Subject: Automatic injector tower for our gas chromatographs

We build gas chromatographs and look after most of them under service contracts. We need an automatic liquid injector: a tower that stands over the inlet, draws samples from vials with a syringe and injects them unattended. We expect to fit 4,000 a year.

It has to hold eight 2 mL vials (12 x 32 mm, 34 mm high with cap) and three 4 mL bottles (15 x 45 mm, 48 mm with cap) for solvent and waste, and bring any of them to the needle within 1 s. It takes our 5 to 100 microlitre syringes: barrel 6.5 mm, fixed needle 43.4 mm long and 0.64 mm thick. A septum can take 10 N to pierce. The needle should travel at 800 mm/s and reach 13 mm below the top of the inlet cover, against 7 bar. With the 10 microlitre syringe we inject 0.1 to 5 microlitres.

The tower stands on the inlet cover, which reaches 60 °C. The cover has an M6 hole 60 mm left of the inlet's axis and 21 mm behind it, and a 4 mm hole 9.5 mm right and 18 mm in front. Please stay within 470 mm high, 130 mm wide, 130 mm deep and 3.5 kg. A 10 N push at the top mustn't tip it over. The chromatograph supplies 24 V and 70 W.

Oil or grease would show up in the analysis, so there can be none. Solvent will be spilt. Users change the syringe and the sample holder without tools. The needle must not move while the door is open or the tower is off its chromatograph. We want 500,000 injections between overhauls.

An instrument works will build it. Its moulding shop has no unscrewing cores, and assembly is by hand at benches.

---

**What the needle asks for**

The needle sets the hardest loads. As a 43.4 mm column of 0.64 mm steel, free at its tip, it buckles at π²EI/4L² = 2 N, and a septum takes 10 N. With its tip guided just above the septum, the limit rises to 20EI/L², about 17 N. So a guide must travel with the needle, land on the cap and stay there while the needle goes on.

The stroke must clear a 48 mm bottle standing in its holder and still end inside the inlet. I take 120 mm between stops and halt 1.5 mm short of each. The tip then works from 102 mm above the inlet cover to 14.9 mm below its top.

**Eleven vessels in 130 mm**

In a row, the glass alone is 8 x 12 + 3 x 15 = 141 mm wide, over the limit. Two rows need two more axes. A turret needs one. With its stations on a radius of 38.2 mm, it is 96 mm across. Its deck spans 264°, and the open sector lets the syringe down to the inlet.

The turret is hollow, and a 35 mm stepper stands inside it and drives it directly. A motor beside it would need gears or a belt, and more width. Turret and vials weigh about 0.16 kg, about 0.00023 kg m² at that radius. 0.06 N m brings them to 360°/s in about 0.02 s, so half a turn takes a little over 0.5 s. The encoder's 2,000 counts are 0.12 mm each at the needle.

A hub on the shaft carries the turret. A pin in the hub turns it and a hand nut holds it down. The nut has a brass insert, since the moulding shop can't unscrew a core.

**Fast and dry: the carriage**

A screw of 10 mm lead would have to turn at 4,800 rpm for 800 mm/s, and at that speed its nut wants grease. A 2 mm pitch belt on 30 teeth moves 60 mm a turn, so 800 rpm is enough.

On the way down, piercing takes 10 N, the needle guide's spring up to 1.8 N and bush friction about 1.3 N, less the carriage's weight of 2.9 N. On the way up the septum can drag as hard, and weight and friction come on top: about 14 N. I rate the drive at 25 N, which is 25 x 9.55 mm = 0.24 N m from a 0.55 N m NEMA 23 stepper. Peak is 55 N.

The motor lies low in the column, left of the syringe. On top, it would add up to 56 mm of height and put 0.45 kg where the tower tips most easily.

A recirculating rail needs grease too. The carriage runs on a 6 mm ground stainless rod in two dry polymer bushes. A second rod would have to be parallel over 380 mm. Instead, a 3 mm tongue runs in a 3.4 mm track of the frame. Its ±0.2 mm of play, some 65 mm from the rod, is ±0.07 mm at the needle.

The belt pulls 64 mm from the rod and the bushes stand 154 mm apart, so each takes 55 x 64/154 = 23 N at peak. The 6 mm rod is the soft spot. I estimate that the top of the motor bracket leans back by 1 mm at 25 N and 2 mm at 55 N. Lanes milled 2 mm into the frame leave 3 mm behind it.

**Dosing on the moving carriage**

A plunger motor on the frame would have to follow the carriage exactly. A lag of 0.1 mm is 0.018 microlitre, nearly a fifth of the smallest dose. So a 28 mm stepper rides on the carriage and drives the plunger by a belt on 16-tooth pulleys.

The 0.48 mm plunger displaces 0.181 mm³ per millimetre: 0.1 microlitre is 0.55 mm and 5 microlitres are 27.6 mm. One encoder count is 32/2,000 = 0.016 mm. At 7 bar a 100 microlitre plunger of about 1.8 mm² needs 1.3 N, and the drive is rated at 6 N.

**Guiding the needle, and letting go of the vial**

A shoe with a 1 mm hole hangs on a thin rod beside the syringe. A spring of 1.0 to 1.8 N presses it down, and it yields by up to 41 mm. As the needle leaves, the septum drags the vial up. A stainless arm 1 mm above the caps holds it down, and swings back by hand.

**Structure, and materials for heat and solvent**

- The base is die-cast A380, which stands the warm cover and combines feet, bosses and motor seat. Its holes are drilled and reamed in one jig.
- The frame is a 6063 extrusion with a 4 mm wall. The die gives the track and the screw ports along its full length. It is hard anodised, because the tongue slides in it.
- The carriage, needle shoe and belt clamp are PPS with 40% glass, for heat, solvent and stiffness. Turret and drip tray are polypropylene, and the plunger carrier is acetal.
- Brackets are laser-cut, bent steel, 2 or 3 mm thick. At 4,000 a year they need no press tools.
- The covers are polypropylene with 20% talc and 2.5 mm walls, and the door is clear polypropylene, smoked, since acetone can craze PC-ABS and polycarbonate. The talc makes the covers about as stiff as PC-ABS. The door is about half as stiff as in polycarbonate, and first mouldings must show that it stays flat. Its two magnets are pressed into pockets 0.05 mm under size, as glue hardly holds on polypropylene. The mould's cores for these pockets are ground to fit after the first mouldings, and whether the press lasts as the plastic creeps is to be tested. The same goes for the door's two hinge pins, which are pressed into the front cover. Draft runs along the mould's opening, and thread-forming screws go into plain bosses.

**Standing on the chromatograph**

A hardened post screws into the M6 hole, and the tower is lowered over it. A 4 mm pin in the base enters the other hole once its lower end is made thinner: as an m6 pin it is up to 4.012 mm thick, and the hole's tolerance has to be asked. Nothing is bolted, so the tower lifts off. A 10 N push at 420 mm puts 4.2 N m on the post, after the play in its bores has let the top lean about 2 mm. The post then bends by ML/3EI = 4,200 x 55/(3 x 12.3 million) = 0.006 rad, which adds about 2.5 mm at the top.

**Cables and interlocks**

One 7 mm screened cable brings power and data to the rear board. The side board holds the controller and three stepper drivers, in a housing that widens to the left above the column. A flat cable rolls in a loop between side plate and carriage for the plunger motor.

A Hall sensor watches the door and an optical sensor the post. Either stops all three motors, as does a missing vial or a stall. With the drivers off, a magnet holds the 2.9 N carriage at the top with about 8 N.

**Assembly and service**

Rod, frame and turret motor go onto the base, then the carriage motor with its shield. The carriage is built on the bench, lowered over the rod and closed in by the head plate. Belt, boards, covers, tray, turret and door follow. The syringe is held by a turning latch and a thumb screw, and the needle guide snaps out of a clip.

**Check against the brief**

- Size: met, 420 x 118 x 118 mm over the turret, with the door shut.
- Mass: met at an estimated 3.1 kg (fixed structure and motors 1.8, covers 0.5, boards and cables 0.4, carriage 0.29, turret 0.1).
- Eleven vessels, any within 1 s: met by calculation.
- Syringes of 5 to 100 microlitres: barrel and needle fit the 6.56 mm cradles and the 1 mm guide hole; flange and button are drawn for 10 microlitres and must be compared with the others.
- Reach: met, 14.9 mm.
- Piercing at 10 N: met for the drive, with 25 N, and for the needle over a vial, where it buckles at about 17 N. Over the inlet it isn't shown: the shoe lands 23 mm above the cover, and down to a septum level with the cover the free 23 mm would buckle below 8 N. The septum's height has to be asked, and the landing pad set to it; the turret motor's bearings, which take the thrust off centre, are to be tested.
- 800 mm/s: to be tested, since the stepper loses torque with speed.
- 0.1 to 5 microlitres, and 7 bar: travel, resolution and force are met; repeatability is to be tested. The 45 mm stroke draws only 8.1 microlitres of a 10 microlitre syringe.
- 24 V, 70 W: estimated at 2.2 A, or 53 W, with all motors at work; to be tested.
- 10 N push: met by calculation; the tower stays on its post, whose 4.6 mm neck sees up to 32 x 4,200/(π x 4.6³) = 440 N/mm² where hardened 420 steel bears over 1,000, but its top leans by about 5 mm.
- No oil or grease: met; the sliding guides run dry. Ball bearings of motors and idlers normally have grease sealed in, so both are ordered with bearings that run dry on a solid lubricant; these cost more, and their life has to be tested.
- Changes without tools: met, by latch and thumb screw for the syringe and hand nut for the turret.
- No needle movement with the door open or the tower off its chromatograph: met with the carriage parked; missed in mid-stroke, where it may sink without power, as its 2.9 N outweigh the 1.3 N of friction.
- 60 °C and spilt solvent: met for the needle shoe, as PPS resists both; the turret motor, just above the warm cover, is to be tested for heat. The turret, tray, door and covers are polypropylene, which acetone doesn't craze but toluene and dichloromethane swell; samples have to be tested with the users' solvents. Missed in the small light pipe behind the door: it is still polycarbonate, which acetone can craze, and needs a clear plastic that resists it.
- 500,000 injections: to be tested, above all the dry bushes and ball bearings, the belts and the flat cable.

Besides the needle's free length over the inlet, two weak spots remain, and the first of the two can't stay. No axis has a brake, so a carriage that loses power in mid-stroke may sink, and its needle can stab a hand in the open door. The carriage drive needs a brake that a spring closes when the power fails; its size and place have to be worked out, and it will take some of the 0.4 kg and 17 W to spare. The model below still lacks this brake, and that holds up its release. And the turret motor's own bearings carry the needle's thrust, 12 N at 38 mm. The motor's maker must confirm this load, or the turret needs a bearing of its own.

design.py (build123d, millimetres) builds the pieces and their assembly, and ends with product, the parts list, where each made piece names the folder of its shop programs. Part 1 of 4:

FILE: design.py
"""Automatic liquid injector tower for a gas chromatograph: vial turret, syringe carriage and plunger drive."""
import functools
import math
from types import SimpleNamespace as Sizes

from build123d import *


# Datum of all sizes: the turret's axis is x = y = 0, and the feet stand on z = 0, the top of the chromatograph's inlet cover.
# Pairs are (from, to), rectangles (u0, u1, v0, v1).
DRAFT = 0.6  # mouldings
PLAY = 0.2  # between mouldings
PRESS, PRESS_INSERT = 0.02, 0.05  # seats for m6 pins, and for heat-set inserts and the door's magnets, are so much under size
SLIP, RUN = 0.02, 0.04  # play of a ground rod or pin in the reamed hole that it sits in, or runs in
M3_CLEAR, M4_CLEAR, M4_CLOSE, M25_CLEAR = 3.4, 4.5, 4.2, 2.8
M3_SUNK = (6.7, 1.85)  # countersunk head: across, high
E_CLIPS = {1.9: (4.5, 0.5), 2.3: (6, 0.6), 4: (9, 0.7)}  # DIN 6799, by their groove: across, thick
PILOT_29, PILOT_22, PILOT_FILLED = 2.3, 1.8, 0.15  # for thread-forming screws 2.9 and 2.2; so much more in glass-filled plastic

# Axes
NEEDLE_X, NEEDLE_Y = 26, 28
NEEDLE_ANGLE = math.degrees(math.atan2(NEEDLE_Y, NEEDLE_X))
CARRIAGE_DOWN, CARRIAGE_UP, OVERTRAVEL = 80, 40, 1.5  # 120 from stop to stop; at work the carriage halts short of both
PLUNGER_STROKE = 45
SUPPORT_STROKE = 41
GUIDE_Y = 49  # guide rod, carriage plate, its track and the post lie in this plane
ROD_X, POST_X = 36, -34
LIFT_X, LIFT_Z, LIFT_FACE_Y = -13, 115, 10  # carriage motor
LIFT_BELT_Y, IDLER_Z = -1.5, 385
PLUNGER_FACE_X, PLUNGER_BELT_Y, PLUNGER_MOTOR_Z, PLUNGER_IDLER_Z = 13, 40, 310, 178
SUPPORT_X, CARRIER_ROD_X = 36.5, 19

# Covers
HEIGHT, FEET = 420, 5
WALL, PANEL_T = 2.5, 2
COLUMN_X, BULGE_X = 45.5, -69.5
FRONT_Y, BOSS_Y, COLUMN_Y, SEAM_Y, REAR_Y = -24, -10, 1, 59, 70
SLOPE_Z, STEP_Z = (166, 190), 165.4
EDGE_R = 2.4
BOSS_R, BOSS_FOOT_R, BOSS_SIDE_X, BOSS_BLEND = 13.3, 19, 2.5, 2
LOBE_R, LEDGE, LEDGE_T = 26.5, 2, 1.5
NOTCH_X, SILL_Z, DOOR_TOP, JAMB_Y = -26.5, 78, 315, 6.3
SLANT = ((26, FRONT_Y), (42.4, JAMB_Y))  # the cut-back front right corner; a narrow land follows it
JAMB_RELIEF, JAMB_TAB = (85, 99, 1.2), (39.8, 41.6, 228, 234)  # relief: from, to, deep
JAMB_CHAMFER, JAMB_RIB = 2.5, 4  # the open door's edge lies in the chamfer, and a rib behind the land bears its push
BAY_Y, BAY_STEP_Y, BAY_Z, BAY_R = 37, 21.5, (19.8, 71.6), 2  # the turret's bay in the side walls; the caps pass in front of its step
SEAM_GAP, SEAM_SLOT_Z = 0.6, 399
LAP_INSET, LAP_L, LAP_DRAFT = 1.3, 4, 1.5  # the front cover's tongue lies in a rebate of the rear cover
TOE_SCREWS_Y, TOE_Z, TOE_PAD, TOE_TAP = (-3, NEEDLE_Y), 14, (7, 11), 7  # the right wall is screwed to pads of the base
PANEL = (-2, 18, 240, DOOR_TOP + 2)
PANEL_Y, PANEL_RIB_Y = FRONT_Y + WALL, -12
LIGHT_X, LIGHT_Z, LIGHT_PITCH, LIGHT = 7, 265.5, 10, 4.8
BUTTON_Z, BUTTON_D, SENSE_Z, SENSE_D, PANEL_SCREW = 307.5, 6, 256.5, 3.5, (8.5, 246)
PANEL_SCREW_Y, PANEL_BORE, PANEL_BOSS_D = -19.2, 6.4, 9.4
CATCH = (3.5, 13.5, 214.5, 251)
CATCH_Y, CATCH_T, CATCH_RIM_Y, CATCH_RIM_X = -14, 3, -18, 17.5
POCKET_HOLE_D, POCKET_HOLE = 2, (2.7, 233.5)
BOSS_D, SMALL_BOSS_D = 6.4, 5.2  # screw bosses
COVER_SCREWS, COVER_TAB_Y = ((-56, 203), (-56, 393), (16, 385)), -10
HINGE_X, HINGE_Y, HINGE_R, HINGE_PIN, LUG_H, KNUCKLE_H = 43.8, 3.8, 2.3, 2, 5, 7
REAR_SEAT, REAR_R, REAR_DRAFT = 2, 7, 3
REAR_SCREWS = [(x, z) for x in (-19, 19) for z in (30, 200, 375)]
REAR_WELL_D = 7
REAR_SLOT = 4.4  # the cover hangs on its top pair of screws; the others stand in slots
CABLE_D, CABLE_Y, CABLE_Z = 7, 63.4, 45

# Door
DOOR_T, DOOR_GAP, DOOR_OPEN = 2.3, 0.4, 210  # open, its hood lies on the side wall
DOOR_EDGE_X, HANDLE_X, HOOD_Z = 41.2, 20.5, (238, 257)
MAGNET_D, MAGNET_T, DOOR_MAGNET = 6, 3, (8.5, 225)
SENSE_MAGNET = (5, 0.8)
DOOR_FOOT_Z = 78.5  # 1.5 over the turret nut
DOOR_RIB, DOOR_RIB_H = (35, 36.6, 80.5, 249), 5
HANDLE_RIB, HANDLE_RIB_H = (2, 19.5, 210.3, 211.7), 6
DOOR_WINDOW = (5.6, 0.4)  # in front of each light: square, deep
DOOR_SILL_RIB, DOOR_SILL_RIB_H = (-23, 36, 80.7, 82.3), 4
DOOR_WAIST, DOOR_WAIST_T = (16.4, 40, 79.5, 162), 1  # the leaf is so much thicker beside the lobe

# Base and drip tray
BASE = (-41, 41, -9, 66)
BASE_TOP, BASE_WALL, BASE_R, CAST_DRAFT, CAST_FILLET = 20, 3, 4, (1.5, 2.5), 0.6
BASE_LEDGE_R, BASE_NOTCH = 23, (9, 19.5, 8.5)
BASE_RIBS, BASE_RIB_Z = ((-3, -0.4, -7, 64), (-39, 14.5, 27, 29.6)), 9
FOOT_D, FOOT_PLACES = 6.4, ((-29, -5.4), (36, -4), (-22, 62.4), (2, 62.4), (23, 62.4))
INLET_RING, NEEDLE_HOLE = (26, 20), 3  # the ring sits over the inlet's septum nut
LANDING_D, LANDING_Z = 16, 23  # where the needle shoe lands
PIN_AT, PIN_D, PIN_L, PIN_OUT = (35.5, 10), 4, 20, 3  # it reaches below the feet, into a 4 mm hole of the inlet cover
BOSS_WALL, FRAME_HOLE, BASE_SEAT_Z = 2.6, 4.8, 10
STOP_PAD = (22, 30, 46.5, 51.5)
TRAY_R, TRAY_T, TRAY_Z, TRAY_TOP, TRAY_X, TRAY_Y, DISH_R = 46, 1.8, 22.5, 25.5, 44.8, 35.5, 37
TRAY_SLOT, TRAY_CUT, GUSSET = 18.5, (41.4, 19), (24.5, 48, 3.3)  # half width; round the needle; foot y, top z and thickness
TRAY_SCREWS, TRAY_BOSS_H = ((-23, 0), (23, 0)), 8

# Frame, an extrusion
FRAME_X, FRAME_Y, FRAME_TOP = 41, (55, 59), 400
PORTS, PORT_D, PORT_TAP = ((-36.5, 40.5), (-36, 61), (36, 61)), 3.3, 13
RIB_R, TRACK_X, TRACK_Y, TRACK_W, POST_BORE = 5, -27, 44, 3.4, 6.4
LAND_X, LAND_Y = COLUMN_X - WALL - PLAY, (59.2, 62.8)  # a land on each rib backs the front cover's tongue
DOWELS, DOWEL_D, DOWEL_L, DOWEL_IN, DOWEL_RIB = ((-30, 56), (29, 57.5)), 3, 8, 5, (25.5, 60.6)  # at each end; rib: from x, to y
DOWEL_FREE = 3.2  # in the base and in the head plate one dowel locates; the other has this wider hole and only stops the turn
BASE_DOWEL_HOLES, HEAD_DOWEL_HOLES = (list(zip((DOWEL_D + SLIP, DOWEL_FREE), places)) for places in (DOWELS, DOWELS[::-1]))
MOTOR_GAP = 60  # the track is milled away here
FLEX_NOTCH_W, FLEX_NOTCH_Y = 12, 38  # the track's front rib is milled back beside the flat cable's plug
LANE_X, LANE_TAB_X, LANE_Z, LANE_DEEP, LANE_R = (-19.5, 16), -3, (209, 370), 2, 6.5  # room in the wall for the plunger motor and its bracket's tab, which lean back under the belt's pull
CABLE_NOTCHES, CABLE_NOTCH_W = (CABLE_Z, 330), 10
SPARE_HOLES, DRIVER_HOLE = ((28, 82), (28, 132)), 8
SIDE_SCREW_Y, SIDE_SCREWS_Z, SIDE_TAP = 55.5, (208, 298, 388), 8
CABLE_X, CLIP_X, CLIP_REACH = 2, -24.5, 9
POST_SENSOR, POST_SENSOR_SCREW = (-26.5, -12, 52, 64), (-16, 58)
VIAL_SENSOR, VIAL_SENSOR_SCREW, SENSOR_T = (8, 29.5, 66, 76), (12, 71), 3
ROD_D, ROD_TAP, ROD_TOP, ROD_FOOT = 6, 9, 403.5, (5.8, 0.5, 118)  # its foot is a cone like the floor of its seat: across, high, angle
POST_D, POST_TOP, POST_SLOT = 5.95, 66, (1.2, 2)
POST_FLANGE, POST_FOOT, POST_THREAD = (10, 2), (8, 9.5), (6, 8)  # across, and high over the inlet cover or deep in it
THREAD_RELIEFS = {4: (3, 1.2), 5: (3.8, 1.5), 6: (4.6, 1.5)}  # behind threaded ends: across, long

# Sheet pieces
SHEET, HEAD_T, BRACKET_T, CORNER_R = 2, 3, 2, 2
HEAD, HEAD_FLANGE_Y, HEAD_FLANGE_X, HEAD_TAB_W, HEAD_TAB_Z = (-41, 41, 16, 66), 6, (-27, 5), 16, 377
IDLER_SLOT = 9
BUFFER_AT, BUFFER, BUFFER_STUD = (4.5, 31), (10, 6), (4, 6)  # the upper stop: across, long
PARK_AT, PARK_MAGNET = (4.5, 46), (12, 4)  # on the buffer, the carriage stays 2 under this magnet
SIDE_PLATE, SIDE_TAB_W, SIDE_TAB_X, FLEX_WINDOW = (-2, 59, 196, FRAME_TOP), 14, -62, (24, 10)
SHIELD = (-41, 15, 86, 214)
SHIELD_FOOT_X, SHIELD_FOOT_Y = -24, 35
SHIELD_TOE = ((-41, 16.5), (12, 16.5), (12, 25), (-20, 42), (-31, 42), (-31, 35), (-41, 35))
STRIPPER_AT, STRIPPER_Z, STRIPPER_T, STRIPPER_OPEN = (-34.5, 21), 77, 2, 25
STRIPPER_PIN_R, STRIPPER_PIN_ANGLE, STRIPPER_LOBE, STRIPPER_WASHER, WAVE_T = 18, 40, 8, 0.5, 0.5
STRIPPER_W, STRIPPER_NOTCH_D, STRIPPER_HORNS = 10, 8, ((-14, -0.7), (5.5, -2.5))  # the horns' outer corners, from the needle
GORGE_PIN, STOP_PIN_L, ANCHOR_PIN_L, ANCHOR_AT = Sizes(d=3, neck=(2, 1.2), head=0.5), 8, 6, (8, 21)
PULL_SPRING = Sizes(wire=0.6, d=4.2, coils=30, z=84.2)  # 9 N with the arm forward, 15 N with it pushed back
BRACKET, BRACKET_LEG, BRACKET_FLANGE = (24, 54, 294, 332), (24, 33.5, 258, 296), (-6.5, 40, 258, 292)  # flange: to x, seat y, z0, z1
BRACKET_ROWS, BRACKET_SCREW_X, PEG_X, PEG, PEG_PLAY = (263, 287), -2.5, 5, (3, 2.5), 0.1
STOP_TAB_X, BELT_TAKE_UP = -2, 1  # the plunger motor shifts so far each way, to tension its belt
ARM_Z, ARM_Y, ARM_END_Y = (303, 323), 17, -11
LIP_X, RELIEF_R = 4, 0.8  # the arm's first bend runs on down the leg, as a lip that carries the belt's pull past the motor
CLAMP_PITCH, CLAMP, CLAMP_T, CLAMP_BOSS_H, CLAMP_Z = 12, (18.8, 12), 3.6, 8, 309

# Turret
PITCH_R = math.hypot(NEEDLE_X, NEEDLE_Y)
TURRET_R, DECK_Z, DECK_T, RIM_H, RIM_W, TURRET_TOP, SKIRT_Z = 48, 56, 2, 5.5, 2.8, 71, 26.5
DECK_SPAN, SKIRT_SPAN, CAP_SPAN = (-158, 106), (-82, 90), (-125, 100)
BOTTLES, BOTTLE_D, BOTTLE_WINDOW = [-141 + 25 * k for k in range(3)], 15.3, 11  # 4 mL bottles, 15 x 45; 48 with their caps, they end 1 below the stripper arm
VIALS, VIAL_D, VIAL_Z = [-68 + 23 * k for k in range(8)], 12.5, 42  # 2 mL vials, 12 x 32; 34 with their caps, they end as high
CUP_WALL, SKIRT_R, WEB_R = 1.5, (39.2, 41.2), 36
DOME_R, DOME_EDGE_Z, CONE_Z, NECK_R, CAP_R = 28, 51, (58.5, 68), 15.5, 22
SEAT_D, TAB_R, TAB_D, TAB_H, TAB_L = 14, 6.3, 2.5, 2, 6
ENTRY_ANGLE, TURRET_LIFT = 148, 5.5  # a slot passes the hub when the turret is changed
OPEN_SECTOR = round(NEEDLE_ANGLE - (DECK_SPAN[0] + 360 + DECK_SPAN[1]) / 2)  # turn that brings it under the needle
HUB_Z, HUB_D, HUB_H, HUB_PILOT, HUB_THREAD, HUB_BORE, HUB_SCREW_Z = 56.5, 18, 7, (9.1, 1.8), 4, 6.2, 3
NUT_D, NUT_H, NUT_FLUTES, NUT_FLUTE = 27, 6, 36, 0.5
NUT_WALL, NUT_SLEEVE, NUT_SEAT, NUT_INSERT = 1.8, (9, 5.3), (12.5, 0.3), (5, 6)  # across, long

# Syringe: 10 microlitres, barrel 6.5, needle 43.4 of gauge 23s
FLANGE_Z, FLANGE = 189.5, (14, 8, 2)
BARREL_D, BARREL_L, NEEDLE_D, NEEDLE_L, NEEDLE_BORE = 6.5, 82.5, 0.64, 43.4, 0.12
PLUNGER_D, PLUNGER_IN, BUTTON = 0.48, 70, (3, 8.5, 17.5)  # button: across, from, to

# Carriage
PLATE_T = 3
PLATE_Y = GUIDE_Y - PLATE_T / 2
CARRIAGE_Z, NOSE_Z, NOSE_W = (140, 298), 116, 9
CARRIAGE_LEFT, WEB_X, STRIP_X, STRIP_Y, STRIP_T = 16.2, (30.3, 32.5), 41, 34, 2.4
TONGUE_X, TONGUE_Z, OUTRIGGER_Z, SHOULDER_Z = -31.5, (270, 286), (256, 292), (150, 160)
BUSH, BUSH_FLANGE = (6.04, 7.2, 4.05), (8, 0.6)  # dry clip bush: bore, across, between flange and barb; flange: across, thick
BUSH_BARB, BUSH_SLIT = (7.8, 6.9), (40, 50)  # barb: across, at its tip; slit: degrees wide, degrees that it winds from end to end
HOUSING_D, HOUSING_L, BARB_POCKET = 11, 3.8, 1.2  # seat of a clip bush 6 x 7.2 x 4: shorter than its grip, so that the barb springs out behind it
HOUSING_ROOT_L = HOUSING_L + 0.4  # beside the barb's pocket, the housing runs on into the web
RIB_T, LUG_Y, LUG_X, CRADLES_Y = 3, 24.5, 21.8, (28.5, 27)
LATCH_AT, LATCH_T, LATCH_W, LATCH_L, LATCH_BOSS, LATCH_TAP = (19.5, 166), 2.5, 7, 11.5, 6.6, (9, 12)
SHELF_T, CARRIER_LUG_T, SHELF_X = 2.8, 4.2, 33.6
SHELF_GAP, KEY_W, KEY_Y = 7.2, 2, 32.3  # two keys behind the flange: a syringe that is turned a quarter doesn't seat
HOME_MAGNET, HOME_BOSS_D = (12, 272), 9  # on the carriage's back, far from the door's sensor
SUPPORT_LUG_Z, SUPPORT_LUG_W, BEARING_Z = 277, 6, 158
SLIDE_Z, SLIDE_W, SLIDE_T, SLIDE_NOSE, SLIDE_TONGUE, SLIDE_PLAY = 225.5, 5.4, 4, 3.8, (3, 2.2), 0.2  # tongue: wide, deep in its track
SNAP_W, SNAP_H, SNAP_MOUTH, SNAP_NOSE, SNAP_BACK, SNAP_TAB, SNAP_SCREW_Z = 6.6, 4, 3.9, 2.6, 1.5, 9.5, -6  # the bearing's clip
TRACK_RIB, IDLER_LUG = (2, 4.5), (10, 35.5)  # wide, high; long, to y
PEG_RIBS_X = (15.5, LUG_X)  # the pegs' ribs run on so far, up to the carrier and to the plunger belt, and stiffen the plate against twist
AXLE_X, AXLE_BOSS, FLEX_TAB = 38.5, 6.8, (-11.5, -9, 278, 290)
CARRIER_Z = FLANGE_Z + FLANGE[2] + CARRIER_LUG_T
CARRIER_H, CARRIER_LOOP_H, CARRIER_LOOP_D, CARRIER_BOSS_D, CARRIER_WEB, CARRIER_POST = 36, 15, 7.6, 5.8, 3.2, 5
ROD_CLIP, ROD_END, GROOVE_PLAY = 2.3, 1.5, 0.05  # a clip on each side of the upper lug holds the carrier's rod
CARRIER_ROD_D, THUMB_Z, THUMB_BOSS_Y, GRIP_Z, GRIP_PITCH, GRIP_T = 3, 8, 22, 26, 8, 1
THUMB_HEAD, THUMB_NECK, THUMB_L, THUMB_INSERT, ANVIL_X = (7, 4), (2.2, 1), 6.5, (4, 4), 2.5
SUPPORT_D, SUPPORT_TOP = 2.5, 314
SUPPORT_FLAT, SUPPORT_CLIP, SUPPORT_GROOVE = (3, 0.4), 1.9, 0.8  # flats for the shoe and the slide: long, deep; the stop clip's groove
SHOE_Z, SHOE_H, SHOE_D, SHOE_BORE, SHOE_FLOOR, SHOE_HOLE, SHOE_ARM, SHOE_EYE = 62.5, 12.5, 9.4, 7, 3, 1, (2.6, 5), 6
SHOE_FOOT_D, SHOE_CHAMFER, SHOE_SPAN = 6.6, 0.8, (-15, 150)  # it is open toward the stripper arm
BEARING_D, BEARING_L, BEARING_FLANGE, BEARING_TOP = 4.5, 14, (6, 2), (5, 4)
SPRING_WIRE, SPRING_D, SPRING_COILS, SPRING_FREE = 0.3, 3.8, 90, 135
SPRING_L = BEARING_Z - BEARING_FLANGE[1] - SHOE_Z - SHOE_H
IDLER_PIN = Sizes(d=4.98, journal=9.6, groove=(4, 0.75), tip=2.5, slot=(1, 1.2), collar=(8, 2.75), thread=(5, 10))

# Boards: outline and screw places in the tower's own coordinates
BOARD_T, BOARD_HOLE, FRONT_BOARD_HOLE = 1.6, 3.2, 2.7
FRONT_BOARD, FRONT_BOARD_Y, FRONT_BOARD_SCREWS = (-16, 15, 253, 351), -14, ((-9, 262), (-9, 346))
SIDE_BOARD, STANDOFF_H, SIDE_BOARD_SCREWS = (-2, 51, 212, 381), 6, [(y, z) for y in (4, 45) for z in (228, 302, 376)]
REAR_BOARD, REAR_SPACER, REAR_BOARD_SCREWS = (-28, 28, 235, 320), 2, [(x, z) for x in (-22, 22) for z in (240, 315)]
LOWER_SOCKETS = dict(encoder=6, lift=20, turret=32.5, sensors=44)  # y along the side board's lower edge
FLEX_LOOP_Z, FLEX_HOLD_Z, LEADS_HOLD = 235, 267, (-3.5, 68)  # where the flat cable's legs end; two cable holders
HOLDER, HOLDER_WAY, HOLDER_BASE = (14, 10, 4.8), (11, 3.2), 0.8
FLEX_AT, PANEL_SOCKET_Z, LINK_Z, LINK_X = (26, 286), 325, CABLE_NOTCHES[1], -6
HOME_SENSOR = (HOME_MAGNET[0], HOME_MAGNET[1] + CARRIAGE_UP - OVERTRAVEL)  # on the rear board; it feels the magnet through the frame
PIPE_W, PIPE_T, PIPE_LEG = 6.4, 1.8, 1.8

# Bought drive parts: steppers of NEMA frames 23, 14 and 11, GT2 belts
LIFT_MOTOR = Sizes(side=56.4, length=41, pitch=47.14, hole=5.1, deep=5, front=5, rear=14, corner=4, room=4.8, pilot=(38.1, 1.6), shaft=6.35, reach=16)
TURRET_MOTOR = Sizes(side=35.2, length=28, pitch=26, hole=3, deep=4, front=10, rear=7, corner=4, room=0, pilot=None, shaft=5, reach=14)
PLUNGER_MOTOR = Sizes(side=28, length=32, pitch=23, hole=2.5, deep=2.5, front=6, rear=8, corner=1.5, room=0, pilot=(22, 2), shaft=5, reach=20)
SHAFT_FLAT, ENCODER = 0.5, (24, 7)
MOTOR_SPACER = Sizes(thread=4, pitch=0.7, long=FRAME_Y[0] - LIFT_FACE_Y - LIFT_MOTOR.front, stud=8, across=7, deep=8)
BELT_PITCH, BELT_BACK, BELT_LAND, BELT_TOOTH = 2, 0.38, 0.25, ((0.22, 0.7), (0.48, 0.47), (0.68, 0))
BELT_GAP = ((-0.28, 0), (0.28, 0), (0.76, 1.2), (-0.76, 1.2))  # a rib between two teeth: along the belt, from its land
LIFT_DRIVE = Sizes(teeth=30, width=6, span=IDLER_Z - LIFT_Z, flange=(22, 1), idler_flange=1, hub=(16, 5), bore=LIFT_MOTOR.shaft, axle=5, sleeve=(7.5, 9.5))
PLUNGER_DRIVE = Sizes(teeth=16, width=6, span=PLUNGER_MOTOR_Z - PLUNGER_IDLER_Z, flange=(13, 1), idler_flange=0.5, hub=(13, 6), bore=PLUNGER_MOTOR.shaft, axle=3, sleeve=(5, 8.5))
PLUG, PLUG_AT = (30, 26, 12), (0, 150)

# The latch's shoulder screw
SHOULDER_SCREW_D = 4  # shoulder diameter, h8
SHOULDER_SCREW_L = 6  # shoulder length, +0.25 / 0
SHOULDER_SCREW_M = 3  # thread, major diameter
SHOULDER_SCREW_PITCH = 0.5  # thread pitch
SHOULDER_SCREW_B = 7  # thread length below the shoulder, neck included
SHOULDER_SCREW_NECK = 2.2  # neck diameter between thread and shoulder
SHOULDER_SCREW_NECKW = 1.5  # neck length, without thread
SHOULDER_SCREW_RELIEF = 1  # grinding relief under the head, where the shoulder doesn't guide
SHOULDER_SCREW_HEAD = 7  # head diameter
SHOULDER_SCREW_K = 3  # head height
SHOULDER_SCREW_HEX = 2  # hexagon socket, across flats
SHOULDER_SCREW_SOCKET = 1.5  # socket depth

ADD, CUT, KEEP = Mode.ADD, Mode.SUBTRACT, Mode.INTERSECT
UP, DOWN, LEFT, RIGHT, FORE, AFT = (0, 0, 1), (0, 0, -1), (-1, 0, 0), (1, 0, 0), (0, -1, 0), (0, 1, 0)
FAR = 100  # past any face


def level(z):
    """Plan (x, y); pads rise."""
    return Plane.XY.offset(z)


def front(y):
    """Front view (x, z); pads come forward."""
    return Plane.XZ.offset(-y)


def side(x):
    """Side view (y, z); pads go to the right."""
    return Plane.YZ.offset(x)


def outline(plane, points, inset=0.0, radius=0.0):
    with BuildSketch(plane) as sketch:
        turn = sum(a[0] * b[1] - a[1] * b[0] for a, b in zip(points, [*points[1:], points[0]]))
        Polygon(*(points if turn > 0 else points[::-1]), align=None)
        if inset:
            offset(amount=-inset, kind=Kind.INTERSECTION)
        if radius:
            fillet(sketch.vertices(), radius)
    return sketch.sketch


def rect(plane, u0, u1, v0, v1, radius=0.0):
    return outline(plane, [(u0, v0), (u1, v0), (u1, v1), (u0, v1)], radius=radius)


def discs(plane, d, *places):
    with BuildSketch(plane) as sketch:
        with Locations(*(places or [(0, 0)])):
            Circle(d / 2)
    return sketch.sketch


def countersink(plane):
    """For an M3 head, flush with the plane."""
    head, high = M3_SUNK
    pad(discs(plane, head), -high * (head - M3_CLEAR) / (head - 3), 45, CUT)


def slots(plane, long, wide, *places):
    """Slots that lie along the plane's second axis."""
    with BuildSketch(plane) as sketch:
        with Locations(*places):
            SlotOverall(long, wide, rotation=90)
    return sketch.sketch


def polar(r, angle):
    return r * math.cos(math.radians(angle)), r * math.sin(math.radians(angle))


def sector(plane, r0, r1, span):
    a, b = span
    with BuildSketch(plane) as sketch:
        with BuildLine():
            Line(polar(r0, a), polar(r1, a))
            ThreePointArc(polar(r1, a), polar(r1, (a + b) / 2), polar(r1, b))
            Line(polar(r1, b), polar(r0, b))
            ThreePointArc(polar(r0, b), polar(r0, (a + b) / 2), polar(r0, a))
        make_face()
    return sketch.sketch


def pad(sketch, amount, slope=0.0, mode=ADD):
    """Extrudes a sketch; its sides lean in by slope degrees."""
    solids = []
    for face in sketch.faces():
        way = face.normal_at() * math.copysign(1, amount)
        solid = Solid.extrude(face, way * abs(amount))
        if slope:
            solid = solid.draft([f for f in solid.faces() if abs(f.normal_at().dot(way)) < 1e-6], Plane(face.center(), z_dir=way), slope)
        solids.append(solid)
    add(solids, mode=mode)


def turned(points, mode=ADD):
    """Revolves a half section (radius, z) about z."""
    revolve(outline(Plane.XZ, points), Axis.Z, mode=mode)


def bent(plane, path, thick, width):
    """A strip whose middle follows the path, with bends of one thickness inside."""
    with BuildSketch(plane) as sketch:
        with BuildLine():
            FilletPolyline(*path, radius=1.5 * thick)
        trace(line_width=thick)
    extrude(sketch.sketch, width, dir=plane.z_dir)


def around(middle, size):
    return middle - size / 2, middle + size / 2


def square(u, v, pitch):
    return [(a, b) for a in around(u, pitch) for b in around(v, pitch)]


def pitch_radius(drive):
    return drive.teeth * BELT_PITCH / (2 * math.pi)


def belt_faces(drive):
    """From the pulley's axis to the tips of the belt's teeth and to its back."""
    return pitch_radius(drive) - BELT_LAND - BELT_TOOTH[0][1], pitch_radius(drive) + BELT_BACK


def belt_ribs(x, wide, count, place):
    """Ribs that mesh with a straight belt; place turns (along the belt, from its land) into (y, z)."""
    for k in range(count):
        pad(outline(side(x), [place((k - count // 2) * BELT_PITCH + u, h) for u, h in BELT_GAP]), wide)


LIFT_SCREWS = square(LIFT_X, LIFT_Z, LIFT_MOTOR.pitch)
TURRET_SCREWS = square(0, 0, TURRET_MOTOR.pitch)
PLUNGER_SCREWS = square(PLUNGER_BELT_Y, PLUNGER_MOTOR_Z, PLUNGER_MOTOR.pitch)
LIGHTS = [(LIGHT_X, LIGHT_Z + k * LIGHT_PITCH) for k in range(4)]
LUGS_Z = (SILL_Z, DOOR_TOP + DOOR_GAP)
KNUCKLES_Z = (SILL_Z + LUG_H, DOOR_TOP - KNUCKLE_H)
TOE_SCREWS = [(COLUMN_X - (SEAM_Y - y) * math.tan(math.radians(DRAFT)), y, TOE_Z) for y in TOE_SCREWS_Y]
ARM_X = LIFT_X + belt_faces(LIFT_DRIVE)[1]
BRACKET_SCREWS, PEGS = ([(x, z) for z in BRACKET_ROWS] for x in (BRACKET_SCREW_X, PEG_X))
STOP_TAB_Z = FRAME_TOP - BUFFER[1] - CARRIAGE_UP
CLAMP_SCREWS = [(y, CLAMP_Z) for y in around(LIFT_BELT_Y, CLAMP_PITCH)]
ANVIL_Y, GRIP_Y = (PLUNGER_BELT_Y - r for r in belt_faces(PLUNGER_DRIVE))
GRIP_SCREWS = [(CARRIER_ROD_X - NEEDLE_X, z) for z in around(GRIP_Z, GRIP_PITCH)]
SHIELD_FOOT_Z = STRIPPER_Z + STRIPPER_T + STRIPPER_WASHER
STOP_PIN_AT = tuple(a + b for a, b in zip(STRIPPER_AT, polar(STRIPPER_PIN_R, STRIPPER_PIN_ANGLE)))
CARRIER_TOP = CARRIER_Z + CARRIER_H + PLUNGER_STROKE
CARRIER_ROD_Z, ROD_GROOVE = FLANGE_Z + FLANGE[2] + 0.5, E_CLIPS[ROD_CLIP][1] + GROOVE_PLAY
ROD_GROOVES_Z = (CARRIER_TOP - ROD_GROOVE, CARRIER_TOP + CARRIER_LUG_T)
CARRIER_ROD_L = round(ROD_GROOVES_Z[1] + ROD_GROOVE + ROD_END - CARRIER_ROD_Z)
SUPPORT_Z = SHOE_Z + SHOE_H - SHOE_ARM[1]
SUPPORT_FLATS = (SHOE_ARM[1] / 2, SLIDE_Z + SLIDE_T / 2 - SUPPORT_Z)  # their middles, and the groove's top, from the rod's foot
SUPPORT_GROOVE_TOP = BEARING_Z + BEARING_L + E_CLIPS[SUPPORT_CLIP][1] - SUPPORT_Z
ROD_Z, ROD_END_D = BASE_SEAT_Z - ROD_FOOT[1], ROD_FOOT[0] - 2 * ROD_FOOT[1] * math.tan(math.radians(ROD_FOOT[2] / 2))
FLOOR_Z = -POST_THREAD[1]  # the inlet cover stands so much higher than the floor; the post's end and the pin reach into it
SIDE_X = -FRAME_X - SHEET
NEEDLE_TIP = (NEEDLE_X, NEEDLE_Y, FLANGE_Z - BARREL_L - NEEDLE_L)


# ---------------------------------------------------------------- covers and door
def silhouette(y, inset, bottom, radius=0.0):
    """The covers' outline at their seam."""
    return outline(front(y), [(-COLUMN_X, bottom), (COLUMN_X, bottom), (COLUMN_X, HEIGHT), (BULGE_X, HEIGHT), (BULGE_X, SLOPE_Z[1]), (-COLUMN_X, SLOPE_Z[0])], inset, radius)


def slant_plan(z, inset):
    """All that lies behind the front face, the slanted corner and its land."""
    return outline(level(z), [(-FAR, FRONT_Y), *SLANT, (FAR, JAMB_Y), (FAR, FAR), (-FAR, FAR)], inset)


def slanted(inset):
    """The corner is cut back from the turret's bay upward."""
    with BuildPart() as room:
        pad(slant_plan(-FAR, inset), HEIGHT + 2 * FAR)
        pad(rect(level(-FAR), -FAR, FAR, FRONT_Y, FAR), FAR + sum(BAY_Z) / 2)
    return room.part


def brow(x, inset, toe=COLUMN_Y):
    """All that lies behind the front face, the slope under it and the column's face."""
    low = SILL_Z / 2
    steps = [(COLUMN_Y, low + 10), (toe, low), (toe, -FAR)] if toe != COLUMN_Y else [(toe, -FAR)]
    return outline(side(x), [(FAR, -FAR), (FAR, HEIGHT + FAR), (FRONT_Y, HEIGHT + FAR), (FRONT_Y, SLOPE_Z[1]), (BOSS_Y, SLOPE_Z[0]), (COLUMN_Y, STEP_Z), *steps], inset)


def belt_boss(inset):
    """The boss over the carriage pulley and belt."""
    rise, foot, crown = COLUMN_Y - BOSS_Y, COLUMN_Y + inset, BOSS_Y + inset
    flank = math.atan2(BOSS_FOOT_R - BOSS_R, rise)
    r = BOSS_FOOT_R - inset / math.cos(flank) + inset * math.tan(flank)
    top = r - BOSS_FOOT_R + BOSS_R
    with BuildPart() as boss:
        pad(discs(front(foot), 2 * r, (LIFT_X, LIFT_Z)), rise, math.degrees(flank))
        pad(outline(level(LIFT_Z), [(LIFT_X - r, foot), (LIFT_X - top, crown), (LIFT_X + top, crown), (BOSS_SIDE_X - inset, foot)]), SLOPE_Z[0] + 4 - LIFT_Z)
        if not inset:
            fillet([e for e in boss.faces().sort_by(Axis.Y)[0].edges() if e.center().Z < SLOPE_Z[0]], BOSS_BLEND)
    return boss.part


@functools.cache
def skin(inset=0.0):
    """The front cover's body, or with an inset the room in it."""
    with BuildPart() as body:
        pad(silhouette(SEAM_Y, inset, -20), SEAM_Y - FRONT_Y + 1, DRAFT)
        pad(brow(-FAR, inset, FRONT_Y if inset else BASE[2]), 2 * FAR, mode=KEEP)
        add(slanted(inset), mode=KEEP)
        if not inset:
            top = [e for e in body.edges() if e.bounding_box().min.Z > HEIGHT - 2 and e.center().Y < SEAM_Y - 1]
            rising = [e for e in body.edges() if e.bounding_box().size.Z > 100 and e.center().Z > SILL_Z and e.center().Y < COLUMN_Y + 1 and e.center().X < 0]
            fillet(top + rising, EDGE_R)
        add(belt_boss(inset))
    return body.part


def doorway(y, grow=0.0):
    """The door's outline as the cover's edge gives it; grow moves that edge into the opening."""
    r, x = LOBE_R + grow, BOSS_SIDE_X + grow
    meet = (x, LIFT_Z + math.sqrt(r * r - (x - LIFT_X) ** 2))
    with BuildSketch(front(y)) as sketch:
        with BuildLine():
            Polyline((LIFT_X, LIFT_Z - r), (NOTCH_X + grow, LIFT_Z - r), (NOTCH_X + grow, SILL_Z - 20), (FAR, SILL_Z - 20), (FAR, DOOR_TOP - grow), (grow, DOOR_TOP - grow), (grow, SLOPE_Z[0] + 3), (x, SLOPE_Z[0] + 0.5), meet)
            ThreePointArc(meet, (LIFT_X + r, LIFT_Z), (LIFT_X, LIFT_Z - r))
        face = make_face().faces()[0]
        if face.normal_at().Z < 0:
            add(-face, mode=Mode.REPLACE)
    return sketch.sketch


def bay(x):
    """The turret's bay in the side walls; it steps up to the door's sill, over the vials' caps."""
    lean = lambda y: (BAY_Y - y) * math.tan(math.radians(DRAFT))
    y, (z0, z1) = 2 * FRONT_Y, BAY_Z
    top = [(BAY_STEP_Y, z1 + lean(BAY_STEP_Y)), (BAY_STEP_Y, SILL_Z - lean(BAY_STEP_Y)), (y, SILL_Z - 2 * lean(BAY_STEP_Y) + lean(y))]
    with BuildSketch(side(x)) as sketch:
        add(outline(Plane.XY, [(y, z0 - lean(y)), (BAY_Y, z0), (BAY_Y, z1), *top]))
        fillet(sketch.vertices().sort_by_distance((BAY_Y, z1, 0))[0], BAY_R)
    return sketch.sketch


def hem(y0, y1):
    """All below the covers' lower edge, which rises with the draft from y0 to y1."""
    return outline(side(-FAR), [(y0, -FAR), (y0, FEET), (y1, FEET + abs(y1 - y0) * math.tan(math.radians(DRAFT))), (y1, -FAR)])


def tongue():
    """The inner half of the front cover's wall runs on behind the seam; it stops at the cable and at the slot."""
    with BuildPart() as strip:
        pad(silhouette(SEAM_Y, LAP_INSET, -20, EDGE_R - LAP_INSET), -LAP_L, LAP_DRAFT)
        pad(silhouette(SEAM_Y, WALL, -20), -LAP_L, -LAP_DRAFT, CUT)
        for x, z in ((FAR, (-FAR, FEET + 1)), (0, around(CABLE_Z, CABLE_NOTCH_W)), (0, around(SEAM_SLOT_Z, 4))):
            pad(rect(front(SEAM_Y), -FAR, x, *z), -LAP_L, -LAP_DRAFT, CUT)
    return strip.part


@functools.cache
def rebate():
    with BuildPart() as room:
        pad(silhouette(SEAM_Y + SEAM_GAP, LAP_INSET - PLAY, -20, EDGE_R - LAP_INSET + PLAY), SEAM_GAP - LAP_L - PLAY, LAP_DRAFT)
    return room.part


@functools.cache
def panel_openings():
    with BuildPart() as holes:
        for x, z in LIGHTS:
            pad(rect(front(PANEL_Y + PANEL_T), *around(x, LIGHT + PLAY), *around(z, LIGHT + PLAY)), 2 * WALL)
        pad(discs(front(PANEL_Y + PANEL_T), BUTTON_D, (LIGHT_X, BUTTON_Z)), 2 * WALL)
        pad(discs(front(PANEL_Y + PANEL_T), SENSE_D, (LIGHT_X, SENSE_Z)), 2 * WALL)
        pad(discs(front(PANEL_SCREW_Y), PANEL_BORE, PANEL_SCREW), 2 * WALL)
    return holes.part


def front_cover_moulding():
    inner_y = FRONT_Y + WALL
    with BuildPart() as ledges:  # the door shuts on these
        pad(rect(front(COLUMN_Y + WALL), NOTCH_X - LEDGE, BOSS_SIDE_X + LEDGE, SILL_Z, LIFT_Z), -LEDGE_T)
        pad(discs(front(COLUMN_Y + WALL), 2 * (LOBE_R + LEDGE), (LIFT_X, LIFT_Z)), -LEDGE_T)
        pad(rect(front(COLUMN_Y + WALL), LIFT_X, BOSS_SIDE_X + LEDGE, LIFT_Z, STEP_Z), -LEDGE_T)
        pad(doorway(FAR, LEDGE), 2 * FAR, mode=CUT)
        pad(doorway(FAR, -LEDGE), 2 * FAR, mode=KEEP)
    with BuildPart() as lintel:
        pad(slant_plan(DOOR_TOP - 3, WALL), 5)
        pad(slant_plan(DOOR_TOP - 3, WALL + LEDGE_T), 5, mode=CUT)
        pad(rect(front(HINGE_Y - 2 * HINGE_R), PANEL[1] - 1, FAR, DOOR_TOP - 3, DOOR_TOP + 2), FAR, mode=KEEP)
    with BuildPart() as cover:
        add(skin())
        add(skin(WALL), mode=CUT)
        pad(hem(SEAM_Y, 2 * FRONT_Y), 2 * FAR, mode=CUT)
        pad(bay(-FAR), 2 * FAR, mode=CUT)
        pad(doorway(JAMB_Y), FAR / 3, -DRAFT, CUT)
        pad(rect(front(JAMB_Y), JAMB_TAB[0] - 0.4, COLUMN_X - WALL, SILL_Z, DOOR_TOP), -JAMB_RIB, 1)
        pad(rect(side(BULGE_X - 1), SEAM_Y - 1, SEAM_Y, *around(SEAM_SLOT_Z, 2)), 2 * WALL, mode=CUT)
        pad(rect(front(JAMB_Y + JAMB_RELIEF[2]), SLANT[0][0], FAR, *JAMB_RELIEF[:2]), 2 * JAMB_RELIEF[2], -DRAFT, CUT)
        pad(outline(level(BAY_Z[1]), [(COLUMN_X - JAMB_CHAMFER, JAMB_Y), (COLUMN_X, JAMB_Y), (COLUMN_X, JAMB_Y + JAMB_CHAMFER)]), LUGS_Z[1] - BAY_Z[1], mode=CUT)
        pad(rect(front(JAMB_Y), *JAMB_TAB), JAMB_Y - COLUMN_Y - DOOR_T - PLAY, DRAFT)
        add([ledges.part, lintel.part, tongue()])
        # light panel, with a rib along its free edge
        pad(rect(front(PANEL_Y), *PANEL), -PANEL_T)
        pad(rect(front(PANEL_Y + PANEL_T), PANEL[1] - PANEL_T, PANEL[1], *PANEL[2:]), PANEL_Y + PANEL_T - PANEL_RIB_Y, DRAFT)
        pad(discs(front(PANEL_Y + PANEL_T), PANEL_BOSS_D, PANEL_SCREW), PANEL_Y + PANEL_T - CATCH_Y + CATCH_T, DRAFT)
        # pocket of the door catch
        pad(rect(front(inner_y), -WALL / 2, WALL / 2, SLOPE_Z[1] + 2, PANEL[2] + 1), inner_y - PANEL_RIB_Y, DRAFT)
        pad(rect(front(CATCH_Y), 0, CATCH_RIM_X, CATCH[2] - 1, PANEL[2]), CATCH_Y - PANEL_RIB_Y)
        pad(rect(front(CATCH_Y), CATCH_RIM_X - WALL, CATCH_RIM_X, CATCH[2] - 1, PANEL[2]), CATCH_Y - CATCH_RIM_Y, 1)
        pad(discs(front(PANEL_RIB_Y), POCKET_HOLE_D, POCKET_HOLE), PANEL_RIB_Y - CATCH_Y, mode=CUT)
        add(panel_openings(), mode=CUT)
        pad(discs(front(PANEL_SCREW_Y), M3_CLEAR, PANEL_SCREW), -2 * WALL, -DRAFT, CUT)
        for places, y, boss, pilot in ((COVER_SCREWS, COVER_TAB_Y, BOSS_D, PILOT_29), (FRONT_BOARD_SCREWS, FRONT_BOARD_Y - BOARD_T, SMALL_BOSS_D, PILOT_22)):
            pad(discs(front(inner_y), boss, *places), inner_y - y, DRAFT)
            pad(discs(front(y), pilot, *places), y - inner_y, 0.5, CUT)
        for z in LUGS_Z:  # hinge lugs
            pad(discs(level(z), 2 * HINGE_R, (HINGE_X, HINGE_Y)), LUG_H)
            pad(rect(level(z), HINGE_X - HINGE_R, HINGE_X, HINGE_Y, JAMB_Y + WALL), LUG_H)
    return cover.part


def make_front_cover():
    with BuildPart() as cover:
        add(front_cover_moulding())
        for z in LUGS_Z:
            pad(discs(level(z), HINGE_PIN - PRESS, (HINGE_X, HINGE_Y)), LUG_H, mode=CUT)
        for x, y, z in TOE_SCREWS:
            pad(discs(side(COLUMN_X), M3_CLEAR, (y, z)), -2 * WALL, mode=CUT)
            pad(discs(side(x), M3_SUNK[0], (y, z)), 1, mode=CUT)
            countersink(Plane(origin=(x, y, z), z_dir=RIGHT))
    return cover.part


@functools.cache
def rear_skin(inset=0.0):
    with BuildPart() as body:
        pad(silhouette(SEAM_Y + SEAM_GAP, inset, -20), SEAM_Y + SEAM_GAP - REAR_Y + inset, REAR_DRAFT)
        fillet([e for e in body.faces().sort_by(Axis.Y)[-1].edges() if 0 < e.center().Z < HEIGHT - REAR_R], REAR_R - inset)
        if not inset:
            fillet([e for e in body.faces().sort_by(Axis.Z)[-1].edges() if e.center().Y > SEAM_Y + 1], EDGE_R)
    return body.part


@functools.cache
def rear_wells():
    with BuildPart() as wells:
        pad(discs(front(FRAME_Y[1] + REAR_SEAT), REAR_WELL_D, *REAR_SCREWS), -10, -1)
    return wells.part


def make_rear_cover():
    with BuildPart() as cover:
        add(rear_skin())
        add([rear_skin(WALL), rebate()], mode=CUT)
        pad(hem(SEAM_Y, REAR_Y + 1), 2 * FAR, mode=CUT)
        pad(discs(front(FRAME_Y[1]), REAR_WELL_D + 2 * REAR_SEAT - 0.4, *REAR_SCREWS), FRAME_Y[1] - REAR_Y + 1, -1)
        add(rear_wells(), mode=CUT)
        top = max(z for _, z in REAR_SCREWS)
        pad(discs(front(FRAME_Y[1]), M3_CLEAR, *[(x, z) for x, z in REAR_SCREWS if z == top]), -REAR_SEAT, mode=CUT)
        pad(slots(front(FRAME_Y[1]), REAR_SLOT, M3_CLEAR, *[(x, z) for x, z in REAR_SCREWS if z < top]), -REAR_SEAT, mode=CUT)
        pad(cable_notch(), 10, mode=CUT)
    return cover.part


def cable_notch():
    with BuildSketch(side(-COLUMN_X - 2)) as sketch:
        with Locations((CABLE_Y, CABLE_Z)):
            Circle(CABLE_D / 2 + 0.3)
            Rectangle(CABLE_D, CABLE_D + 0.6, align=(Align.MAX, Align.CENTER))
    return sketch.sketch


@functools.cache
def door_skin(inset=0.0):
    """The door's outside as a solid: a flat leaf, a hood over the lights, and a handle under it."""
    rear = COLUMN_Y + DOOR_T
    with BuildPart() as body:
        hood = [(-10, SLOPE_Z[0] - 20), (HANDLE_X + 0.6, SLOPE_Z[0] - 20), (HANDLE_X + 0.6, HOOD_Z[0]), (COLUMN_X + 5, HOOD_Z[1] + 6), (COLUMN_X + 5, DOOR_TOP + 10), (-10, DOOR_TOP + 10)]
        pad(outline(front(rear), hood, inset), rear - FRONT_Y + 1, 1)
        pad(brow(-FAR, inset), 2 * FAR, mode=KEEP)
        pad(slant_plan(0, inset), HEIGHT, mode=KEEP)
        if inset < DOOR_T:
            pad(rect(front(rear), NOTCH_X - 1, COLUMN_X, 0, DOOR_TOP + 10), DOOR_T - inset)
    return body.part

def door_moulding():
    with BuildPart() as door:
        add(door_skin())
        add(door_skin(DOOR_T), mode=CUT)
        pad(doorway(COLUMN_Y + DOOR_T, DOOR_GAP), FAR / 3, DRAFT, KEEP)
        pad(rect(front(COLUMN_Y + DOOR_T), -FAR, DOOR_EDGE_X, DOOR_FOOT_Z, HEIGHT), FAR / 3, DRAFT, KEEP)
        for z in KNUCKLES_Z:
            pad(discs(level(z), 2 * HINGE_R, (HINGE_X, HINGE_Y)), KNUCKLE_H)
            pad(rect(level(z), DOOR_EDGE_X - 2, HINGE_X, HINGE_Y - HINGE_R, COLUMN_Y + DOOR_T), KNUCKLE_H)
        for rib, high in ((DOOR_RIB, DOOR_RIB_H), (DOOR_SILL_RIB, DOOR_SILL_RIB_H), (DOOR_WAIST, DOOR_WAIST_T)):
            pad(rect(front(COLUMN_Y + DOOR_T), *rib), -high, 1)
        inner, face = FRONT_Y + DOOR_T, CATCH_Y - CATCH_T
        pad(rect(front(inner), *HANDLE_RIB), -HANDLE_RIB_H, 1)
        for x, z in LIGHTS:
            pad(rect(front(FRONT_Y), *around(x, DOOR_WINDOW[0]), *around(z, DOOR_WINDOW[0])), -DOOR_WINDOW[1], 10, CUT)
        pad(discs(front(inner), MAGNET_D + 3, DOOR_MAGNET), inner - face + PLAY, 1)
        pad(discs(front(face), MAGNET_D - PRESS_INSERT, DOOR_MAGNET), MAGNET_T, mode=CUT)
        pad(discs(front(face - MAGNET_T), MAGNET_D - 1, DOOR_MAGNET), face - MAGNET_T - inner, 1, CUT)
        pad(discs(front(inner), SENSE_MAGNET[0] - PRESS_INSERT, (LIGHT_X, SENSE_Z)), SENSE_MAGNET[1], mode=CUT)
    return door.part


def make_door():
    with BuildPart() as door:
        add(door_moulding())
        for z in KNUCKLES_Z:
            pad(discs(level(z), HINGE_PIN + 0.1, (HINGE_X, HINGE_Y)), KNUCKLE_H, mode=CUT)
    return door.part


def make_light_pipe():
    """Four windows on a bar; its legs stand on the light board."""
    reach, lights = 1.5 * LIGHT_PITCH, [(0, (k - 1.5) * LIGHT_PITCH) for k in range(4)]
    gap = FRONT_BOARD_Y - BOARD_T - PANEL_Y - PANEL_T
    with BuildPart() as pipe:
        pad(rect(level(0), *around(0, PIPE_W), *around(0, 2 * reach + PIPE_W), 0.5), -PIPE_T)
        for x, y in lights:
            pad(rect(level(0), *around(x, LIGHT), *around(y, LIGHT)), PANEL_T - PLAY, 1)
        pad(discs(level(-PIPE_T), PIPE_LEG, (0, -LIGHT_PITCH), (0, LIGHT_PITCH)), PIPE_T - gap, 1)
    return pipe.part


def make_door_catch():
    with BuildPart() as catch:
        pad(rect(level(0), *CATCH, 1), CATCH_T)
        pad(discs(level(0), 3, PANEL_SCREW), CATCH_T, mode=CUT)
    return catch.part


# ---------------------------------------------------------------- base, frame and brackets
def base_holes():
    """Holes in bosses: place, size, and the lower ends of the hole and of its boss."""
    return [*((p, FRAME_HOLE, FEET, FEET) for p in PORTS), ((POST_X, GUIDE_Y), ROD_D, BASE_SEAT_Z, BASE_SEAT_Z), ((ROD_X, GUIDE_Y), ROD_D, BASE_SEAT_Z, FEET), (PIN_AT, PIN_D - PRESS, FEET, FEET)]


@functools.cache
def base_casting():
    outer, inner = CAST_DRAFT
    under, needle = BASE_TOP - BASE_WALL, (NEEDLE_X, NEEDLE_Y)
    with BuildPart() as envelope:
        pad(rect(level(BASE_TOP), *BASE, BASE_R), -BASE_TOP, outer)
    with BuildPart() as base:
        pad(rect(level(BASE_TOP), *BASE, BASE_R), FEET - BASE_TOP, outer)
        pad(rect(level(under), BASE[0] + BASE_WALL, BASE[1] - BASE_WALL, BASE[2] + BASE_WALL, BASE[3] - BASE_WALL, 1.5), -under, -inner, CUT)
        for rib in BASE_RIBS:
            pad(rect(level(under), *rib), BASE_RIB_Z - under, inner)
        pad(discs(level(under), INLET_RING[0], needle), FEET - under, inner)
        pad(rect(level(under), NEEDLE_X, BASE[1], *around(NEEDLE_Y, INLET_RING[1] - 2)), FEET - under, inner)
        pad(discs(level(under), INLET_RING[1], needle), -under, -inner, CUT)
        for place, d, _, z in base_holes():
            pad(discs(level(under), d + 2 * BOSS_WALL, place), z - under, inner)
        pad(discs(level(under), FOOT_D + 1, *FOOT_PLACES), -under, inner)
        add(envelope.part, mode=KEEP)
        fillet(base.edges().filter_by_position(Axis.Z, under - 0.01, under + 0.01), CAST_FILLET)
        pad(discs(level(BASE_TOP), 2 * BASE_LEDGE_R), -BASE_WALL, 2 * inner)
        for x, y, _ in TOE_SCREWS:
            pad(rect(level(BASE_TOP), BASE[1] - BASE_WALL + 1, x - WALL - 0.04, *around(y, TOE_PAD[0])), -TOE_PAD[1], 1)
        pad(rect(level(BASE_NOTCH[2]), *BASE_NOTCH[:2], BASE[2] - 1, BASE[2] + BASE_WALL + 1), -BASE_NOTCH[2], -2 * inner, CUT)
        pad(discs(level(BASE_TOP), LANDING_D, needle), LANDING_Z - BASE_TOP, 2 * inner)
        pad(discs(level(under), LANDING_D - 2 * BASE_WALL, needle), LANDING_Z - BASE_TOP, 2 * inner, CUT)
        pad(rect(level(BASE_TOP), *STOP_PAD, 1), NOSE_Z - CARRIAGE_DOWN - BASE_TOP, outer)
        deck = base.faces().filter_by(Plane.XY).filter_by_position(Axis.Z, BASE_TOP - 0.01, BASE_TOP + 0.01).sort_by(SortBy.AREA)[-1]
        fillet(deck.inner_wires().edges(), CAST_FILLET)
    return base.part


def make_base():
    with BuildPart() as base:
        add(base_casting())
        for place, d, z, _ in base_holes():
            pad(discs(level(z), d, place), BASE_TOP - z, mode=CUT)
        pad(discs(level(BASE_SEAT_Z), ROD_FOOT[0], (ROD_X, GUIDE_Y)), -2 * ROD_FOOT[1], ROD_FOOT[2] / 2, CUT)
        pad(discs(level(FEET), M3_CLEAR, (ROD_X, GUIDE_Y)), BASE_SEAT_Z - FEET, mode=CUT)
        for d, place in BASE_DOWEL_HOLES:
            pad(discs(level(BASE_TOP), d, place), -BASE_WALL, mode=CUT)
        for x, y, z in TOE_SCREWS:
            pad(discs(side(x - WALL), 3, (y, z)), -TOE_TAP, mode=CUT)
        pad(discs(level(BASE_TOP), M3_CLEAR, *TURRET_SCREWS, *TRAY_SCREWS), -BASE_WALL, mode=CUT)
        pad(discs(level(LANDING_Z), NEEDLE_HOLE, (NEEDLE_X, NEEDLE_Y)), -BASE_WALL, mode=CUT)
    return base.part


def tray_plan(z, inset=0.0):
    x = TRAY_X - inset
    with BuildSketch(level(z)) as plan:
        Circle(TRAY_R - inset)
        add(rect(Plane.XY, -x, x, BASE[2] + inset, FAR))
        add(rect(Plane.XY, -FAR, FAR, TRAY_Y + 2 * inset, FAR), mode=CUT)
    return plan.sketch


def dish(z, r):
    rise = TRAY_Z - BASE_TOP
    turned([(0, z), (r, z), (r + rise, z + rise), (0, z + rise)])


def tray_slot(grow=0.0, slope=-1):
    with BuildPart() as slot:
        pad(outline(level(BASE_TOP), [(-TRAY_SLOT, -TRAY_SLOT), (TRAY_SLOT, -TRAY_SLOT), (TRAY_SLOT, TRAY_CUT[1]), TRAY_CUT, (TRAY_CUT[0], FAR), (-TRAY_SLOT, FAR)], -grow, 2), TRAY_BOSS_H, slope)
    return slot.part


def make_drip_tray():
    """Catches spilt solvent. It slides in from the front, round the turret motor."""
    x, floor, shelf = TRAY_X, BASE_TOP + TRAY_T, TRAY_Z + TRAY_T
    with BuildPart() as basin:  # it has a rim all round, along the slot too
        pad(tray_plan(shelf, TRAY_T), TRAY_T, -3)
        dish(floor, DISH_R - 0.7)
        add(tray_slot(TRAY_T, 1), mode=CUT)
        pad(rect(level(BASE_TOP), -FAR, FAR, TRAY_Y - TRAY_T, FAR), TRAY_BOSS_H, 1, CUT)
    with BuildPart() as tray:
        dish(BASE_TOP, DISH_R)
        pad(rect(level(0), -FAR, FAR, TRAY_Y, FAR), TRAY_TOP, mode=CUT)
        pad(tray_plan(TRAY_Z), TRAY_TOP - TRAY_Z, 1.5)
        add(basin.part, mode=CUT)
        for way in (-1, 1):
            wall = sorted((way * (x - TRAY_T - 0.4), way * x))
            pad(rect(level(TRAY_Z), *wall, BASE[2], TRAY_Y), BASE_TOP - TRAY_Z, 1.5)
            with BuildPart(mode=Mode.PRIVATE) as gusset:
                pad(rect(level(TRAY_Z), *sorted((way * (x - GUSSET[2]), way * x)), 0, TRAY_Y), GUSSET[1] - TRAY_Z, DRAFT)
                pad(outline(side(-FAR), [(GUSSET[0], TRAY_Z), (FAR, TRAY_Z), (FAR, GUSSET[1]), (TRAY_Y - 2.5, GUSSET[1]), (GUSSET[0], TRAY_TOP)]), 2 * FAR, mode=KEEP)
            add(gusset.part)
        pad(discs(level(floor), BOSS_D, *TRAY_SCREWS), TRAY_BOSS_H - TRAY_T, 1)
        pad(discs(level(BASE_TOP), PILOT_29, *TRAY_SCREWS), TRAY_BOSS_H, mode=CUT)
        add(tray_slot(), mode=CUT)
    return tray.part


def frame_section(z=0.0):
    """A wall with two round ribs behind, and at the left a track whose bore takes the post."""
    (x0, y0), ribs = PORTS[0], PORTS[1:]
    r = x0 + FRAME_X
    with BuildSketch(level(z)) as section:
        add(rect(Plane.XY, -FRAME_X, FRAME_X, *FRAME_Y))
        for x, y in ribs:
            add([rect(Plane.XY, *around(x, 2 * RIB_R), FRAME_Y[0], y), discs(Plane.XY, 2 * RIB_R, (x, y))])
            way, (low, high) = math.copysign(1, x), LAND_Y
            add(outline(Plane.XY, [(x, low), (way * (LAND_X - 0.5), low), (way * LAND_X, low + 0.5), (way * LAND_X, high), (x, high)]))
        add(rect(Plane.XY, DOWEL_RIB[0], ribs[1][0], FRAME_Y[0], DOWEL_RIB[1]))
        add([rect(Plane.XY, -FRAME_X, TRACK_X, TRACK_Y, FRAME_Y[0]), rect(Plane.XY, -FRAME_X, x0 + r, y0, TRACK_Y), discs(Plane.XY, 2 * r, (x0, y0))])
        add([discs(Plane.XY, POST_BORE, (POST_X, GUIDE_Y)), rect(Plane.XY, POST_X, 0, *around(GUIDE_Y, TRACK_W)), discs(Plane.XY, PORT_D, *PORTS)], mode=CUT)
    return section.sketch


FRAME_M3 = [*REAR_SCREWS, *REAR_BOARD_SCREWS, POST_SENSOR_SCREW, VIAL_SENSOR_SCREW]
FRAME_M4 = [*LIFT_SCREWS, (CLIP_X, CABLE_Z + CLIP_REACH)]
LANES = ((LANE_TAB_X, LANE_X[1], LANE_Z[0], FRAME_TOP + 2 * LANE_R), (*LANE_X, *LANE_Z))  # the tab's runs out at the top


def make_frame():
    with BuildPart() as frame:
        pad(frame_section(BASE_TOP), FRAME_TOP - BASE_TOP)
        pad(rect(front(FRAME_Y[0]), -FAR, 0, *around(LIFT_Z, MOTOR_GAP)), FAR, mode=CUT)
        pad(rect(front(FLEX_NOTCH_Y), -FAR, 0, *around(FLEX_AT[1], FLEX_NOTCH_W)), FAR, mode=CUT)
        for lane in LANES:
            pad(rect(front(FRAME_Y[0]), *lane, LANE_R), -LANE_DEEP, mode=CUT)
        for z in CABLE_NOTCHES:
            pad(rect(front(FRAME_Y[1]), -FAR, 0, *around(z, CABLE_NOTCH_W)), -FAR, mode=CUT)
        for z, way in ((BASE_TOP, 1), (FRAME_TOP, -1)):
            pad(discs(level(z), 4, *PORTS), way * PORT_TAP, mode=CUT)
            pad(discs(level(z), DOWEL_D - PRESS, *DOWELS), way * (DOWEL_IN + 1), mode=CUT)
        pad(discs(front(FRAME_Y[0]), 3, *FRAME_M3), -FAR, mode=CUT)
        pad(discs(front(FRAME_Y[0]), 4, *FRAME_M4, *SPARE_HOLES), -FAR, mode=CUT)
        pad(discs(front(FRAME_Y[0]), DRIVER_HOLE, COVER_SCREWS[2]), -FAR, mode=CUT)
        pad(discs(side(-FRAME_X), 3, *[(SIDE_SCREW_Y, z) for z in SIDE_SCREWS_Z]), SIDE_TAP, mode=CUT)
    return frame.part


def make_head_plate():
    """Ties the guide rod to the frame, and carries the idler, the carriage's buffer and the parking magnet."""
    z, y = FRAME_TOP + HEAD_T / 2, HEAD[2] + 5
    x, screw_z = COVER_SCREWS[2]
    with BuildPart() as plate:
        pad(rect(level(FRAME_TOP), *HEAD, RIB_R), HEAD_T)
        bent(side(HEAD_FLANGE_X[0]), [(y, z), (HEAD_FLANGE_Y + HEAD_T / 2, z), (HEAD_FLANGE_Y + HEAD_T / 2, HEAD_TAB_Z)], HEAD_T, HEAD_FLANGE_X[1] - HEAD_FLANGE_X[0])
        bent(side(x - HEAD_TAB_W / 2), [(y, z), (COVER_TAB_Y + HEAD_T / 2, z), (COVER_TAB_Y + HEAD_T / 2, HEAD_TAB_Z)], HEAD_T, HEAD_TAB_W)
        pad(discs(level(FRAME_TOP), M4_CLEAR, *PORTS), HEAD_T, mode=CUT)
        for d, place in ((ROD_D, (ROD_X, GUIDE_Y)), *HEAD_DOWEL_HOLES, (BUFFER_STUD[0], BUFFER_AT), (3, PARK_AT)):
            pad(discs(level(FRAME_TOP), d, place), HEAD_T, mode=CUT)
        pad(slots(front(HEAD_FLANGE_Y), IDLER_SLOT, 5.3, (LIFT_X, IDLER_Z)), -HEAD_T, mode=CUT)
        pad(discs(front(COVER_TAB_Y), M3_CLEAR, (x, screw_z)), -HEAD_T, mode=CUT)
    return plate.part
